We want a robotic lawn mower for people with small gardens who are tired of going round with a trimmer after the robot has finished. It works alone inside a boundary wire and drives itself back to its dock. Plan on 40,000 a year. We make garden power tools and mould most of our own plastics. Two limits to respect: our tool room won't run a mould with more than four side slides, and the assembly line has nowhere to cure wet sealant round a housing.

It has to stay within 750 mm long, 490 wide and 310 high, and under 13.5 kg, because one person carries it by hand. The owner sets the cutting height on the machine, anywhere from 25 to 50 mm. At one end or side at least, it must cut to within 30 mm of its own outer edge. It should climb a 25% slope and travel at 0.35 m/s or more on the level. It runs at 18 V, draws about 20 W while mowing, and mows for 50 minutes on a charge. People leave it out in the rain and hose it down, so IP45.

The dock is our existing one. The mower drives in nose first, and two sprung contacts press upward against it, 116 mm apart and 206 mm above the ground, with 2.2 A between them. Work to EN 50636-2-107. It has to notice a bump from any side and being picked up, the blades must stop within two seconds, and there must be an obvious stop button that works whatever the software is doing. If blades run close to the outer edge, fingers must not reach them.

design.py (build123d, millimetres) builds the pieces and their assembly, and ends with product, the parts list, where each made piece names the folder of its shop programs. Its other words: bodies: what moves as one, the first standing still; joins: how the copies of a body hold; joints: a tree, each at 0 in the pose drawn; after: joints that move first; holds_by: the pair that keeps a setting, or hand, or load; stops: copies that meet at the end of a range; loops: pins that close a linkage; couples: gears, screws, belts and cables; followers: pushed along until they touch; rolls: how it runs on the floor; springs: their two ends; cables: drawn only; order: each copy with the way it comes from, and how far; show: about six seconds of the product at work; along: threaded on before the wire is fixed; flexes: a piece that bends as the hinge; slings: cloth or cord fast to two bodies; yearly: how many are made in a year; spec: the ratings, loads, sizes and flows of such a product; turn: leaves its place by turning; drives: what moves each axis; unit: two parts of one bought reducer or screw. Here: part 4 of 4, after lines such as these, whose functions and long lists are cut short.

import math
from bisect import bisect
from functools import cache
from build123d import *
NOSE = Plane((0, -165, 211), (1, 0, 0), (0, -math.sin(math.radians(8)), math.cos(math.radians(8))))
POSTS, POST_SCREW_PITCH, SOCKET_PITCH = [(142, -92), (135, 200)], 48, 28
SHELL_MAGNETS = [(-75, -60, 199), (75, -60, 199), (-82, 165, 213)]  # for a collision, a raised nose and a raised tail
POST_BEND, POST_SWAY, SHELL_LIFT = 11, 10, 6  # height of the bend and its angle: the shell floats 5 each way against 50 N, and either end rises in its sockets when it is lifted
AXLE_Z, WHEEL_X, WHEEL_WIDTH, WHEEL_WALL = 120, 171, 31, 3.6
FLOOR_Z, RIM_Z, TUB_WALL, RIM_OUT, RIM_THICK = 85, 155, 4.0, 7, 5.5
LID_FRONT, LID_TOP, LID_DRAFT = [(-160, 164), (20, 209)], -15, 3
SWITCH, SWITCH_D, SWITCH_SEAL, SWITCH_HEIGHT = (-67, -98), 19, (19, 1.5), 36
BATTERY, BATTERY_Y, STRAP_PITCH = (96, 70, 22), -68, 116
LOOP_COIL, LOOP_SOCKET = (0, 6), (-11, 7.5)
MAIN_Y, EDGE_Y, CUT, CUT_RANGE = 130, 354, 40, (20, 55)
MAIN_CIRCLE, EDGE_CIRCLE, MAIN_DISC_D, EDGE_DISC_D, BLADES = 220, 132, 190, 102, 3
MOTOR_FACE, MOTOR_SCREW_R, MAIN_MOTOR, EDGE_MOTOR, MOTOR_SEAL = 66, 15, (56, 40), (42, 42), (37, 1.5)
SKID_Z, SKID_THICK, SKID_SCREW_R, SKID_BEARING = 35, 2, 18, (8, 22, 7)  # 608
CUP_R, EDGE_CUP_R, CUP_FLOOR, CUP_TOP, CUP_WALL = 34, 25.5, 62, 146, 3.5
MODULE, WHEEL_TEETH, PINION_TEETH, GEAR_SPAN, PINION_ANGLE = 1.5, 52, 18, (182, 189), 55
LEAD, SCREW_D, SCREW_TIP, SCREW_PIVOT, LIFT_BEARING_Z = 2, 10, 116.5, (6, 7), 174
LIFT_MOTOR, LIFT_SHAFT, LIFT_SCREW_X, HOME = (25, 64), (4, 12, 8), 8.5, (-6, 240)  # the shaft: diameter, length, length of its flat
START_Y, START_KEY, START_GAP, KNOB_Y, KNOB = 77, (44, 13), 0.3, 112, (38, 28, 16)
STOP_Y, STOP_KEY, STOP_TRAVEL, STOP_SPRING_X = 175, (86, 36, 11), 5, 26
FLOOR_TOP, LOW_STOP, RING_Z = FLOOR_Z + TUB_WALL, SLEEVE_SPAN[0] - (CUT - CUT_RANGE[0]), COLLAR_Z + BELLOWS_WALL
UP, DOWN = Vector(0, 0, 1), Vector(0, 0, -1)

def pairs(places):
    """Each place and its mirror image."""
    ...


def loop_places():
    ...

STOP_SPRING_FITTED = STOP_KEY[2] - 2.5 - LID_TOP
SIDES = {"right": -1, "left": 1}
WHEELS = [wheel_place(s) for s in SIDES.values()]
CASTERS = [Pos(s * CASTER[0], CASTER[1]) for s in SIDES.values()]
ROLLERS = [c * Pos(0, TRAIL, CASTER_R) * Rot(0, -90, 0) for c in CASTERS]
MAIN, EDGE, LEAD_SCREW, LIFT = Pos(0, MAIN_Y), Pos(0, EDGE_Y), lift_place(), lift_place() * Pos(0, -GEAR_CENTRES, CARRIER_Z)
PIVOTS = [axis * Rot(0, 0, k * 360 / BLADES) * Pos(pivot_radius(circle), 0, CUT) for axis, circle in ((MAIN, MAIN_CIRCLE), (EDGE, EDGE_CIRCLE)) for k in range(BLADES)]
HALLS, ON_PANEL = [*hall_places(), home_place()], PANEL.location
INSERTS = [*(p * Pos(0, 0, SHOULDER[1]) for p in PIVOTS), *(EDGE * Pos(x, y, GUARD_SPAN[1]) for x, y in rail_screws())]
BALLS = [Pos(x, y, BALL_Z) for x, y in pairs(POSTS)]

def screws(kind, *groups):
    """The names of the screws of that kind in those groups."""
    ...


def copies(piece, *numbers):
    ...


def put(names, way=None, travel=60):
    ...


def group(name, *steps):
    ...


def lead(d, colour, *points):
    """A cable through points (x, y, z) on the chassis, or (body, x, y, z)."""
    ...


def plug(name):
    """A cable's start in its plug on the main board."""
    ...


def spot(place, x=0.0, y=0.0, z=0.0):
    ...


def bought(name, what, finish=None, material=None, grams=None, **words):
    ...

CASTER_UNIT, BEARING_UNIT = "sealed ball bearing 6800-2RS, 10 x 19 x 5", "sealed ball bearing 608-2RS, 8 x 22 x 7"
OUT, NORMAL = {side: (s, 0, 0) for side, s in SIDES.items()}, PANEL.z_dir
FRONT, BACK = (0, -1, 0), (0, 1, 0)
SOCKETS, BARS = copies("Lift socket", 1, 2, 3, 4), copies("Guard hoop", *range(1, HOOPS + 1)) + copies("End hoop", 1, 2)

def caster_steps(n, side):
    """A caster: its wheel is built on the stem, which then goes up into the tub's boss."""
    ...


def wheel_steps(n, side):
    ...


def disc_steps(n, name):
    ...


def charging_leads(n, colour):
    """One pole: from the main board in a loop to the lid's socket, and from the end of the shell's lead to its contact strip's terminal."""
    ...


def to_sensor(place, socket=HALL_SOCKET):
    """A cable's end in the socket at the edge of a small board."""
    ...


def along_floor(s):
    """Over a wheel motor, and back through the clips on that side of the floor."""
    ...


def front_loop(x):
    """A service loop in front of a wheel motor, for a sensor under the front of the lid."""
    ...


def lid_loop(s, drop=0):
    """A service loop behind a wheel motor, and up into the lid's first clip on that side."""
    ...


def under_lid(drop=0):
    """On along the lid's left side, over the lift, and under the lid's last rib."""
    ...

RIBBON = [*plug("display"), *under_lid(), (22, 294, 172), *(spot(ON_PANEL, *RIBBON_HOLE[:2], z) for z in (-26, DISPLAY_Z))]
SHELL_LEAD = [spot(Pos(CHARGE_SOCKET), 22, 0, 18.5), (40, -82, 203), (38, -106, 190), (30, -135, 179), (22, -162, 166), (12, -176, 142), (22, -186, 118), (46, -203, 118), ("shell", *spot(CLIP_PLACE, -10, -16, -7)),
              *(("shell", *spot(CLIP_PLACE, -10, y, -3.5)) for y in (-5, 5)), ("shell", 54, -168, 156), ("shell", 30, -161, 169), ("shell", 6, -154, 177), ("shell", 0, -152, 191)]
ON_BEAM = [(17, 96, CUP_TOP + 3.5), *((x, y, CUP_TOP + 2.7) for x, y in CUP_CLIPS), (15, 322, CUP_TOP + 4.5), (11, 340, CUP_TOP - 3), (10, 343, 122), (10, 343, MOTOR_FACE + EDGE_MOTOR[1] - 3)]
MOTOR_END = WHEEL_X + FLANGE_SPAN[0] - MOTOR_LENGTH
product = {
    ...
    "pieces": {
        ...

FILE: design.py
        **bought("Bearing inner", BEARING_UNIT, "steel", "steel", 3), **bought("Bearing outer", BEARING_UNIT, "steel", "steel", 9), **bought("Motor seal", "ORING 37x1.5"),
        **bought("Retainer", "push-on retaining clip for a 10 mm shaft, stainless", "stainless steel", "stainless steel 304", 0.6), **bought("Guide rod", "hardened linear shaft 8 h6 x 100", "steel", "hardened shaft steel", 39),
        **bought("Magnet", "MAGNET 10x5"), **bought("Home magnet", "MAGNET 10x3"),
        **bought("Brass insert", "INSERT M4x8"), **bought("Wheel nut", "ISO7040 M8"), **bought("Wheel washer", "ISO7089 M8"), **bought("Shaft washer", "wide washer ISO 7093 for M4", "stainless steel", "stainless steel 304", 0.8),
        **bought("Keeper washer", "wide washer ISO 7093 for M3", "stainless steel", "stainless steel 304", 0.4),
        **bought("Wave washer", "DIN137 M3", "stainless steel"), **bought("Terminal screw", "TAPPING 2.9x13", "stainless steel"), **bought("Mount screw", "TAPPING 3.5x10"),
        **bought("Chassis screw", "TAPPING 4.2x16"), **bought("Flange screw", "TAPPING 4.2x22"), **bought("Shell screw", "TAPPING 3.5x13"), **bought("Small screw", "TAPPING 2.9x9.5"), **bought("Board screw", "TAPPING 2.9x8"),
        **bought("Motor screw", "ISO7380 M4x12 with locking patch", "stainless steel"), **bought("Cage screw", "ISO7380 M4x10", "stainless steel"), **bought("Hub screw", "ISO7380 M4x8 with locking patch", "stainless steel"), **bought("Lift motor screw", "ISO7380 M3x8 with locking patch"),
    },
    "bodies": {
        "chassis": ["Tub-1"],
        **{f"{side} wheel": [f"{piece}-{n}" for piece in ("Wheel shaft", "Wheel hub", "Wheel", "Tyre", "Wheel washer", "Wheel nut", "Wheel ring", "Wheel cover")] for n, side in enumerate(SIDES, 1)},
        **{f"{side} caster": [f"Caster stem-{n}", *copies("Caster bearing inner", 2 * n - 1, 2 * n, 2 * n + 3, 2 * n + 4), *copies("Retainer", n, n + 2), *copies("Circlip", 2 * n - 1, 2 * n)] for n, side in enumerate(SIDES, 1)},
        **{f"{side} roller": [f"Caster hub-{n}", f"Caster tyre-{n}", *copies("Caster bearing outer", 2 * n + 3, 2 * n + 4)] for n, side in enumerate(SIDES, 1)},
        "lift nut": ["Lift nut-1"],
        "cutter": ["Motor cup-1", "Home magnet-1", "Main motor-1", "Edge motor-1", "Cuff plate-1", "Edge plate-1", *copies("Linear bearing", 1, 2), *copies("Motor seal", 1, 2), *screws("Motor screw", "main", "edge")],
        "main disc": ["Main shaft-1", "Disc hub-1", "Main disc-1", "Bearing inner-2", "Shaft washer-1", *copies("Brass insert", 1, 2, 3), *copies("Blade screw", 1, 2, 3), *screws("Hub screw", "main", "main shaft")],
        "edge disc": ["Edge shaft-1", "Disc hub-2", "Edge disc-1", "Shaft washer-2", *copies("Brass insert", 4, 5, 6), *copies("Blade screw", 4, 5, 6), *screws("Hub screw", "edge", "edge shaft")],
        **{f"blade {n}": [f"Blade-{n}"] for n in range(1, 7)},
        "skid": ["Skid hub-1", "Skid disc-1", "Skid cap-1", "Bearing outer-2", *screws("Small screw", "skid")],
        "lift screw": ["Lift screw-1", "Lift gear-1", "Bearing inner-1", "Shaft washer-3", *screws("Hub screw", "gear")],
        "lift pinion": ["Lift motor shaft-1", "Lift pinion-1"],
        "selector": ["Encoder shaft-1", "Selector knob-1"],
        "stop key": ["Stop key-1", "Magnet-4"],
        **{f"post {n}": [f"Ball stud-{n}"] for n in range(1, 5)},
        "shell": ["Top cover-1", "Gloss cover-1", "Centre cover-1", "Name plate-1", "Nose cover-1", "Left contact holder-1", "Right contact holder-1", "Bumper-1", "Lower insert-1", "Left skirt-1", "Right skirt-1", "Tail panel-1",
                  "Tail shield-1", "Lead clip-1", *copies("Contact strip", 1, 2), *copies("Ring terminal", 1, 2), *copies("Wave washer", 1, 2), *copies("Magnet", 1, 2, 3), *SOCKETS, *screws("Terminal screw", "wings"),
                  *screws("Mount screw", "sockets"), *screws("Shell screw", "covers", "nose", "left", "right", "tail", "bumper", "insert", "shield", "corners")],
    },
    # The cage's hoops are TIG welded into its rails, in a jig
    "joins": [
        *([f"{over}-{n}", f"{core}-{n}", "overmould"] for over, core in (("Tyre", "Wheel"), ("Wheel", "Wheel hub")) for n in (1, 2)), *([f"Wheel cover-{n}", f"Wheel-{n}", "snap"] for n in (1, 2)), *([f"Caster tyre-{n}", f"Caster hub-{n}", "overmould"] for n in (1, 2)),
        *([f"Caster bearing outer-{k}", "Tub-1" if k < 5 else f"Caster hub-{(k - 3) // 2}", "press"] for k in range(1, 9)),
        *([f"Caster bearing inner-{k}", f"Caster stem-{(k - 1) // 2 % 2 + 1}", "press"] for k in range(1, 9)), *([f"Retainer-{k}", f"Caster stem-{(k - 1) % 2 + 1}", "press"] for k in range(1, 5)),
        *([f"Linear bearing-{n}", "Motor cup-1", "press"] for n in (1, 2)), *([bar, f"Guard rail-{n}", "weld"] for bar in BARS for n in (1, 2)),
        ["Bearing outer-1", "Carrier-1", "press"], ["Bearing outer-2", "Skid hub-1", "press"], ["Lift pinion-1", "Lift motor shaft-1", "press"], ["Selector knob-1", "Encoder shaft-1", "press"],
        *([f"Brass insert-{n}", "Main disc-1" if n <= BLADES else "Edge disc-1" if n <= 2 * BLADES else "Edge guard-1", "press"] for n in range(1, len(INSERTS) + 1)),
        *([f"Magnet-{n}", "Top cover-1", "glue"] for n in (1, 2, 3)), ["Magnet-4", "Stop key-1", "glue"], ["Home magnet-1", "Motor cup-1", "glue"],
        ["Screen window-1", "Console-1", "glue"], ["Screen-1", "Display board-1", "solder"], ["Encoder-1", "Display board-1", "solder"], ["Start switch-1", "Display board-1", "solder"], ["Inertial sensor-1", "Main board-1", "solder"],
        ["Start key-1", "Console-1", "overmould"],
        *([f"Shell post-{n}", f"Ball stud-{n}", "overmould"] for n in range(1, 5)),
    ],
    "joints": [
        *({"name": f"{side} wheel", "type": "hinge", "on": "chassis", "moves": f"{side} wheel", "at": spot(p), "axis": [1, 0, 0]} for side, p in zip(SIDES, WHEELS)),
        *({"name": f"{side} swivel", "type": "hinge", "on": "chassis", "moves": f"{side} caster", "at": spot(p, z=RIM_Z - 20), "axis": [0, 0, 1]} for side, p in zip(SIDES, CASTERS)),
        *({"name": f"{side} roller", "type": "hinge", "on": f"{side} caster", "moves": f"{side} roller", "at": spot(p), "axis": [1, 0, 0]} for side, p in zip(SIDES, ROLLERS)),
        {"name": "height", "type": "slide", "on": "chassis", "moves": "lift nut", "at": spot(LEAD_SCREW, z=CUP_TOP), "axis": [0, 0, 1], "range": [h - CUT for h in CUT_RANGE]},
        # The cutters rest on the nut by their weight, and a root under the skid disc lifts them off it
        {"name": "ride", "type": "slide", "on": "lift nut", "moves": "cutter", "at": spot(LEAD_SCREW, z=CUP_TOP), "axis": [0, 0, 1], "range": [0, CUT_RANGE[1] - CUT_RANGE[0]], "after": {"height": CUT_RANGE[0] - CUT}},
        {"name": "lift screw", "type": "hinge", "on": "chassis", "moves": "lift screw", "at": spot(LEAD_SCREW, z=LIFT_BEARING_Z), "axis": [0, 0, 1]},
        {"name": "lift pinion", "type": "hinge", "on": "chassis", "moves": "lift pinion", "at": spot(LIFT), "axis": [0, 0, 1]},
        {"name": "main disc", "type": "hinge", "on": "cutter", "moves": "main disc", "at": spot(MAIN, z=MOTOR_FACE), "axis": [0, 0, 1]},
        {"name": "skid", "type": "hinge", "on": "main disc", "moves": "skid", "at": spot(MAIN, z=SKID_Z), "axis": [0, 0, 1]},
        {"name": "edge disc", "type": "hinge", "on": "cutter", "moves": "edge disc", "at": spot(EDGE, z=MOTOR_FACE), "axis": [0, 0, 1]},
        *({"name": f"blade {n}", "type": "hinge", "on": "main disc" if n <= BLADES else "edge disc", "moves": f"blade {n}", "at": spot(p), "axis": [0, 0, 1]} for n, p in enumerate(PIVOTS, 1)),
        {"name": "selector", "type": "hinge", "on": "chassis", "moves": "selector", "at": spot(ON_PANEL, 0, KNOB_Y), "axis": list(NORMAL)},
        {"name": "stop key", "type": "slide", "on": "chassis", "moves": "stop key", "at": spot(ON_PANEL, 0, STOP_Y), "axis": list(NORMAL), "range": [-STOP_TRAVEL, 0]},
        *({"name": f"post {n}", "type": "hinge", "on": "chassis", "moves": f"post {n}", "at": [x, y, RIM_Z + POST_BEND], "axis": [1, 0, 0], "range": [-POST_SWAY, POST_SWAY], "flexes": f"Shell post-{n}"} for n, (x, y) in enumerate(pairs(POSTS), 1)),
        # All four balls slide in their sockets. The joints give the nose's lift, about the rear balls; the tail lifts about the front ones in the same way
        {"name": "shell", "type": "turn-slide", "on": "post 1", "moves": "shell", "at": spot(BALLS[0]), "axis": [0, 0, 1], "about": [1, 0, 0], "range": {"slide": [0, SHELL_LIFT], "turn": [-POST_SWAY - 2, POST_SWAY + 2]}, "holds_by": "hand"},
    ],
    "loops": [{"between": ["post 3", "shell"], "type": "ball", "at": spot(BALLS[2]), "axis": [1, 0, 0]},
              *({"between": ["shell", f"post {n}"], "type": "slot", "along": [0, 0, 1], "at": spot(BALLS[n - 1]), "axis": [1, 0, 0]} for n in (2, 4))],
    "followers": [{"joint": "shell.slide", "between": ["Top cover-1", "Ball stud-1"], "toward": -1}],
    "stops": [{"joint": "height", "at": CUT_RANGE[0] - CUT, "between": ["Motor cup-1", "Tub-1"]}, {"joint": "height", "at": CUT_RANGE[1] - CUT, "between": ["Motor cup-1", "Carrier-1"]},
              {"joint": "ride", "at": 0, "between": ["Motor cup-1", "Lift nut-1"]}, {"joint": "ride", "at": CUT_RANGE[1] - CUT_RANGE[0], "between": ["Motor cup-1", "Carrier-1"]},
              *({"joint": "post 1", "at": s * POST_SWAY, "between": ["Lift socket-1", "Post cup-1"]} for s in (1, -1)),
              {"joint": "stop key", "at": 0, "between": ["Stop key-1", "Console-1"]}, {"joint": "stop key", "at": -STOP_TRAVEL, "between": ["Stop key-1", "Lid-1"]},
              {"joint": "shell.slide", "at": 0, "between": ["Ball stud-1", "Top cover-1"]}, {"joint": "shell.slide", "at": SHELL_LIFT, "between": ["Ball stud-1", "Lift socket-1"]}],
    "couples": [{"follows": "lift screw", "drive": "height", "ratio": -360 / LEAD, "between": ["Lift screw-1", "Lift nut-1"], "unit": True},
                {"follows": "lift pinion", "drive": "lift screw", "ratio": -WHEEL_TEETH / PINION_TEETH, "between": ["Lift pinion-1", "Lift gear-1"]}],
    "springs": [{"copy": f"Stop spring-{n}", "from": ["chassis", spot(ON_PANEL, s * STOP_SPRING_X, STOP_Y, LID_TOP)], "to": ["stop key", spot(ON_PANEL, s * STOP_SPRING_X, STOP_Y, LID_TOP + STOP_SPRING_FITTED)]} for n, s in ((1, 1), (2, -1))],
    "slings": [[bellows, "chassis", "cutter"] for bellows in ("Bellows-1", "Edge bellows-1")],
    # The discs' peaks are what their drivers' 2.8 A give, and their ratings what the drivers bear for long
    "drives": [*({"joint": f"{side} wheel", "by": [f"Wheel gearmotor-{n}", f"Wheel shaft-{n}"], "rated": 4.5, "peak": 7, "speed": 192} for n, side in enumerate(SIDES, 1)),
               {"joint": "main disc", "by": ["Main motor-1", "Main shaft-1"], "rated": 0.1, "peak": 0.18, "speed": 13800},
               {"joint": "edge disc", "by": ["Edge motor-1", "Edge shaft-1"], "rated": 0.08, "peak": 0.15, "speed": 18000},
               {"joint": "height", "by": ["Lift gearmotor-1", "Lift motor shaft-1"], "rated": 120, "peak": 240, "speed": 2}],
    "rolls": {"along": [0, -1, 0], "wheels": [*([f"{side} wheel", f"Tyre-{n}"] for n, side in enumerate(SIDES, 1)), *([f"{side} roller", f"Caster tyre-{n}"] for n, side in enumerate(SIDES, 1))]},
    # Rails. PACK: 18 V, 2 Ah from the battery through a 7.5 A fuse and the main switch, 1.1 A while cutting, and held to 6 A by the controller.
    # CHARGE: 2.2 A, limited by the station, from the contact strips through a transistor, a diode and the main switch's other pole into PACK. With that switch off, nothing is live and nothing drains the pack.
    # DRIVE: PACK behind a transistor; it feeds the four three-phase drivers and the lift's bridge. 5 V, 1 A: a step-down converter, for the motors' sensors, the display and the radio on its board. 3.3 V, 0.2 A: controller, inertial sensor, Hall and loop boards.
    # Wheel, main and edge motors: one L6235PD each, held to 2.8 A, by an eight-core cable (three phases, three Hall lines, 5 V, ground). Lift motor and its encoder: a DRV8871, by six cores. Main switch: three cores, on a JST NV plug, whose pitch differs from the battery's VH.
    # Stop key: a latch on the main board brakes the four motors at once and then cuts DRIVE, until the start key is pressed. A controller in reset brakes them too.
    # Collision, nose, tail, stop key and home sensors: Hall boards, two linear channels each, by four cores. The magnets have their south poles down; at rest they give 3 to 7 mT.
    # A bump or a press changes that by a quarter or more. A lift at either end takes 40% off that end's sensor, and the full sway 20% at most.
    # Loop boards, left, right and rear: four cores each. Display board: an eight-core ribbon, drawn as three leads side by side
    # Every lead to the lid has a service loop, so that the lid can be held 150 above the tub while they are plugged in.
    "cables": [
        lead(4.5, "red", *plug("battery"), (-20, -92, 140), (-22, -90, FLOOR_TOP + BATTERY[2])),
        lead(5, "red", *plug("switch"), (-26, -92, 142), (-52, -95, 143), (*SWITCH, FLOOR_Z + SWITCH_HEIGHT + 10), (*SWITCH, FLOOR_Z + SWITCH_HEIGHT)),
        *(lead(5, "yellow", *plug(f"{side} wheel"), (s * 45, -62, 146), (s * 20, -28, 132), (s * 22, -5, AXLE_Z), (s * MOTOR_END, 0, AXLE_Z)) for side, s in SIDES.items()),
        lead(5, "blue", *plug("main disc"), (-32, -50, 158), (-24, 14, 138), (-16, 62, 152), *(("cutter", *p) for p in ((-12, 94, CUP_TOP + 7), (-9, 111, CUP_TOP - 4), (-8, 114, 120), (-8, 114, MOTOR_FACE + MAIN_MOTOR[1] - 3)))),
        lead(5, "blue", *plug("edge disc"), (32, -50, 158), (24, 14, 138), (17, 58, 150), *(("cutter", *p) for p in ON_BEAM)),
        lead(4.5, "black", *plug("lift"), (16, -88, 124), (8, -50, 126), (4, 10, 112), (26, 52, 108), (56, 86, 109), (68, 130, 111), (62, 157, 113), spot(LIFT, 0, 0.3 - LIFT_MOTOR[0] / 2, 5 - LIFT_MOTOR[1])),
        lead(3, "white", *plug("right loop"), (-84, -88, 134), (-76, -80, 120), (-72, -75, 107), *to_sensor(loop_places()[0], LOOP_SOCKET)),
        lead(3, "white", *plug("left loop"), (80, -90, 132), (68, -93, 118), (68, -95, 106), *to_sensor(loop_places()[1], LOOP_SOCKET)),
        lead(3, "white", *plug("rear loop"), *along_floor(1), (48, 277, 94), (28, 279, 93), (19, 279, 96), *to_sensor(loop_places()[2], LOOP_SOCKET)),
        lead(3, "grey", *plug("collision"), *front_loop(SHELL_MAGNETS[0][0]), *to_sensor(HALLS[0])),
        lead(3, "grey", *plug("nose"), *front_loop(SHELL_MAGNETS[1][0]), *to_sensor(HALLS[1])),
        lead(3, "grey", *plug("tail"), *lid_loop(-1), (-84, 124, 195), *to_sensor(HALLS[2])),
        lead(3, "grey", *plug("stop"), *under_lid(3), (28, 298, 172), (6, 310, 172), *to_sensor(HALLS[3])),
        lead(3, "grey", *plug("home"), *along_floor(-1), (-56, 276, 108), (-50, 278, 140), (-36, 274, 162), (-14, 268, 165.5), *to_sensor(HALLS[4])),
        *(lead(2, "light grey", *((x + dx, y, z) for x, y, z in RIBBON)) for dx in (-2.1, 0, 2.1)),
        *charging_leads(0, "red"), *charging_leads(1, "black"), lead(4.5, "black", *SHELL_LEAD),
    ],
    "order": [
        put("Tub-1"),
        *(put([f"Caster bearing {ring}-{k}" for k in numbers for ring in ("inner", "outer")], way) for numbers, way in (((1, 3), DOWN), ((2, 4), UP))),
        put("Breather seal-1", FRONT), put("Breather filter-1", FRONT), put("Breather cap-1", FRONT), put(screws("Small screw", "breather"), FRONT),
        *(step for n, side in enumerate(SIDES, 1) for step in (put(f"Motor gasket-{n}", OUT[side]), put([f"Wheel gearmotor-{n}", f"Wheel shaft-{n}"], OUT[side], 130), put(screws("Flange screw", side), OUT[side]))),
        put("Switch seal-1", DOWN), put("Main switch-1", DOWN), put("Switch nut-1", UP),
        put(["Bellows-1", "Edge bellows-1"], UP, 120), put(["Bellows ring-1", "Edge ring-1"], UP, 90), put(screws("Small screw", "rings"), UP, 90),
        put(copies("Loop board", 1, 2, 3), UP, 100), put(screws("Small screw", "loops"), UP, 100), put(copies("Guide rod", 1, 2), UP, 90), put(["Lift nut-1", "Lift screw-1"], UP),
        group("cutter unit", put("Motor cup-1"), put(copies("Linear bearing", 1, 2), UP), put("Home magnet-1", UP), put(copies("Motor seal", 1, 2), UP, 120), put(["Main motor-1", "Main shaft-1"], UP, 120), put(["Edge motor-1", "Edge shaft-1"], UP, 120)),
        put("@cutter unit", UP, 170), put(["Cuff plate-1", "Edge plate-1"], DOWN), put(screws("Motor screw", "main", "edge"), DOWN),
        group("lift unit", put("Carrier-1"), put(["Bearing inner-1", "Bearing outer-1"], UP), put(copies("Keeper washer", 1, 2), UP), put(screws("Small screw", "keepers"), UP),
              put(["Lift gearmotor-1", "Lift motor shaft-1"], DOWN, 100), put(screws("Lift motor screw", "lift"), UP), put("Lift pinion-1", UP),
              put("Hall board-5", DOWN, 80), put(screws("Small screw", "home"), DOWN, 80)),
        put("@lift unit", UP, 100), put(screws("Chassis screw", "carrier"), UP, 100), put("Lift gear-1", UP), put("Shaft washer-3", UP), put(screws("Hub screw", "gear"), UP),

        group("controller", put("Main board-1"), put("Inertial sensor-1", BACK)),
        put("@controller", UP, 100), put("Battery-1", UP, 100), put("Battery strap-1", UP, 100), put(screws("Chassis screw", "strap"), UP, 100),
        group("display", put("Display board-1"), put(["Screen-1", "Start switch-1"], NORMAL), put(["Encoder-1", "Encoder shaft-1"], NORMAL)),
        group("key", put("Stop key-1"), put("Magnet-4", -NORMAL)),
        group("panel", put("Console-1"), put("Start key-1", -NORMAL), put("@display", -NORMAL), put(screws("Board screw", "display"), -NORMAL), put("Knob seal-1", NORMAL), put("Screen window-1", NORMAL), put("Selector knob-1", NORMAL), put("@key", -NORMAL)),
        group("upper chassis", put("Lid-1"), put("Charge seal-1", UP), put("Charge socket-1", UP), put("Charge nut-1", DOWN),
              put(copies("Hall board", 1, 2, 3, 4), DOWN), put(screws("Small screw", "sensors"), DOWN), put("Console gasket-1", NORMAL), put(copies("Stop spring", 1, 2), NORMAL),
              put("@panel", NORMAL), put(screws("Shell screw", "console"), -NORMAL)),
        put("Sealing cord-1", UP), put("@upper chassis", UP, 80), put(screws("Chassis screw", "lid"), UP, 80),
        *(step for n in range(1, 5) for step in (group(f"mount {n}", put(f"Ball stud-{n}"), put(f"Shell post-{n}", DOWN)), put(f"@mount {n}", UP))),
        put(copies("Post cup", 1, 2, 3, 4), UP), put(screws("Chassis screw", "posts"), UP),
        group("hood", put("Edge guard-1"), put(copies("Brass insert", *range(2 * BLADES + 1, len(INSERTS) + 1)), DOWN, 70)), put("@hood", DOWN), put(screws("Chassis screw", "guard"), DOWN, 80),
        *disc_steps(2, "edge"), put("Shaft washer-2", DOWN), put(screws("Hub screw", "edge shaft"), DOWN), *disc_steps(1, "main"),
        group("skid bearing", put("Skid hub-1"), put(["Bearing inner-2", "Bearing outer-2"], DOWN)), put("@skid bearing", DOWN), put("Shaft washer-1", DOWN), put(screws("Hub screw", "main shaft"), DOWN),
        put("Skid disc-1", DOWN), put("Skid cap-1", DOWN), put(screws("Small screw", "skid"), DOWN),
        group("cage", put(copies("Guard rail", 1, 2)), put(BARS, DOWN)), put("@cage", DOWN), put(screws("Cage screw", "cage"), DOWN, 70),
        *(step for n, side in enumerate(SIDES, 1) for step in caster_steps(n, side) + wheel_steps(n, side)),
        group("nose", put("Nose cover-1"), put("Left contact holder-1", OUT["left"]), put("Right contact holder-1", OUT["right"]), put("Contact strip-1", OUT["left"]), put("Contact strip-2", OUT["right"]),
              put(copies("Ring terminal", 1, 2), -NOSE.z_dir), put(copies("Wave washer", 1, 2), -NOSE.z_dir), put(screws("Terminal screw", "wings"), -NOSE.z_dir)),
        group("tail", put("Tail panel-1"), put("Tail shield-1", FRONT), put(screws("Shell screw", "shield"), FRONT)),
        group("front", put("Bumper-1"), put("Lower insert-1", BACK), put(screws("Shell screw", "insert"), BACK)),
        group("body shell", put("Top cover-1"), put(copies("Magnet", 1, 2, 3), DOWN), put(SOCKETS, DOWN), put(screws("Mount screw", "sockets"), DOWN),
              put("Gloss cover-1", UP), put("Centre cover-1", UP), put("Name plate-1", UP), put(screws("Shell screw", "covers"), DOWN), put("@nose", NOSE.z_dir), put("Lead clip-1", -NOSE.z_dir), put(screws("Shell screw", "nose"), -NOSE.z_dir),
              put("@front", FRONT), put(screws("Shell screw", "bumper"), BACK, 30), put("@tail", BACK), put(screws("Shell screw", "tail"), FRONT, 30),
              *(step for side, other in zip(SIDES, reversed(SIDES)) for step in (put(f"{side.title()} skirt-1", OUT[side]), put(screws("Shell screw", side), OUT[other], 30))),
              put(screws("Shell screw", "corners"), FRONT, 30)),
        put("Charge plug-1", UP), put("@body shell", UP, 250),
    ],
    "show": [{"move": {"height": CUT_RANGE[1] - CUT}, "seconds": 0.8}, {"move": {"height": CUT_RANGE[0] - CUT + 5, "main disc": 720}, "seconds": 1.2},
             {"move": {"roll": 600, "main disc": 3600, "edge disc": 3600}, "seconds": 2.6, "steady": True}, {"move": {"post 1": -POST_SWAY, "main disc": 3960, "edge disc": 3960}, "seconds": 0.3},
             {"move": {"post 1": 0, "roll": 450, "right swivel": 180, "left swivel": 180, "main disc": 5040, "edge disc": 5040}, "seconds": 1.2}, {"move": {"stop key": -STOP_TRAVEL}, "seconds": 0.4}],
    "spec": {"size": [680, 440, 280], "grams": 12200, "volts": 18, "watts": 20, "ip": 45, "run_hours": 0.83},
}
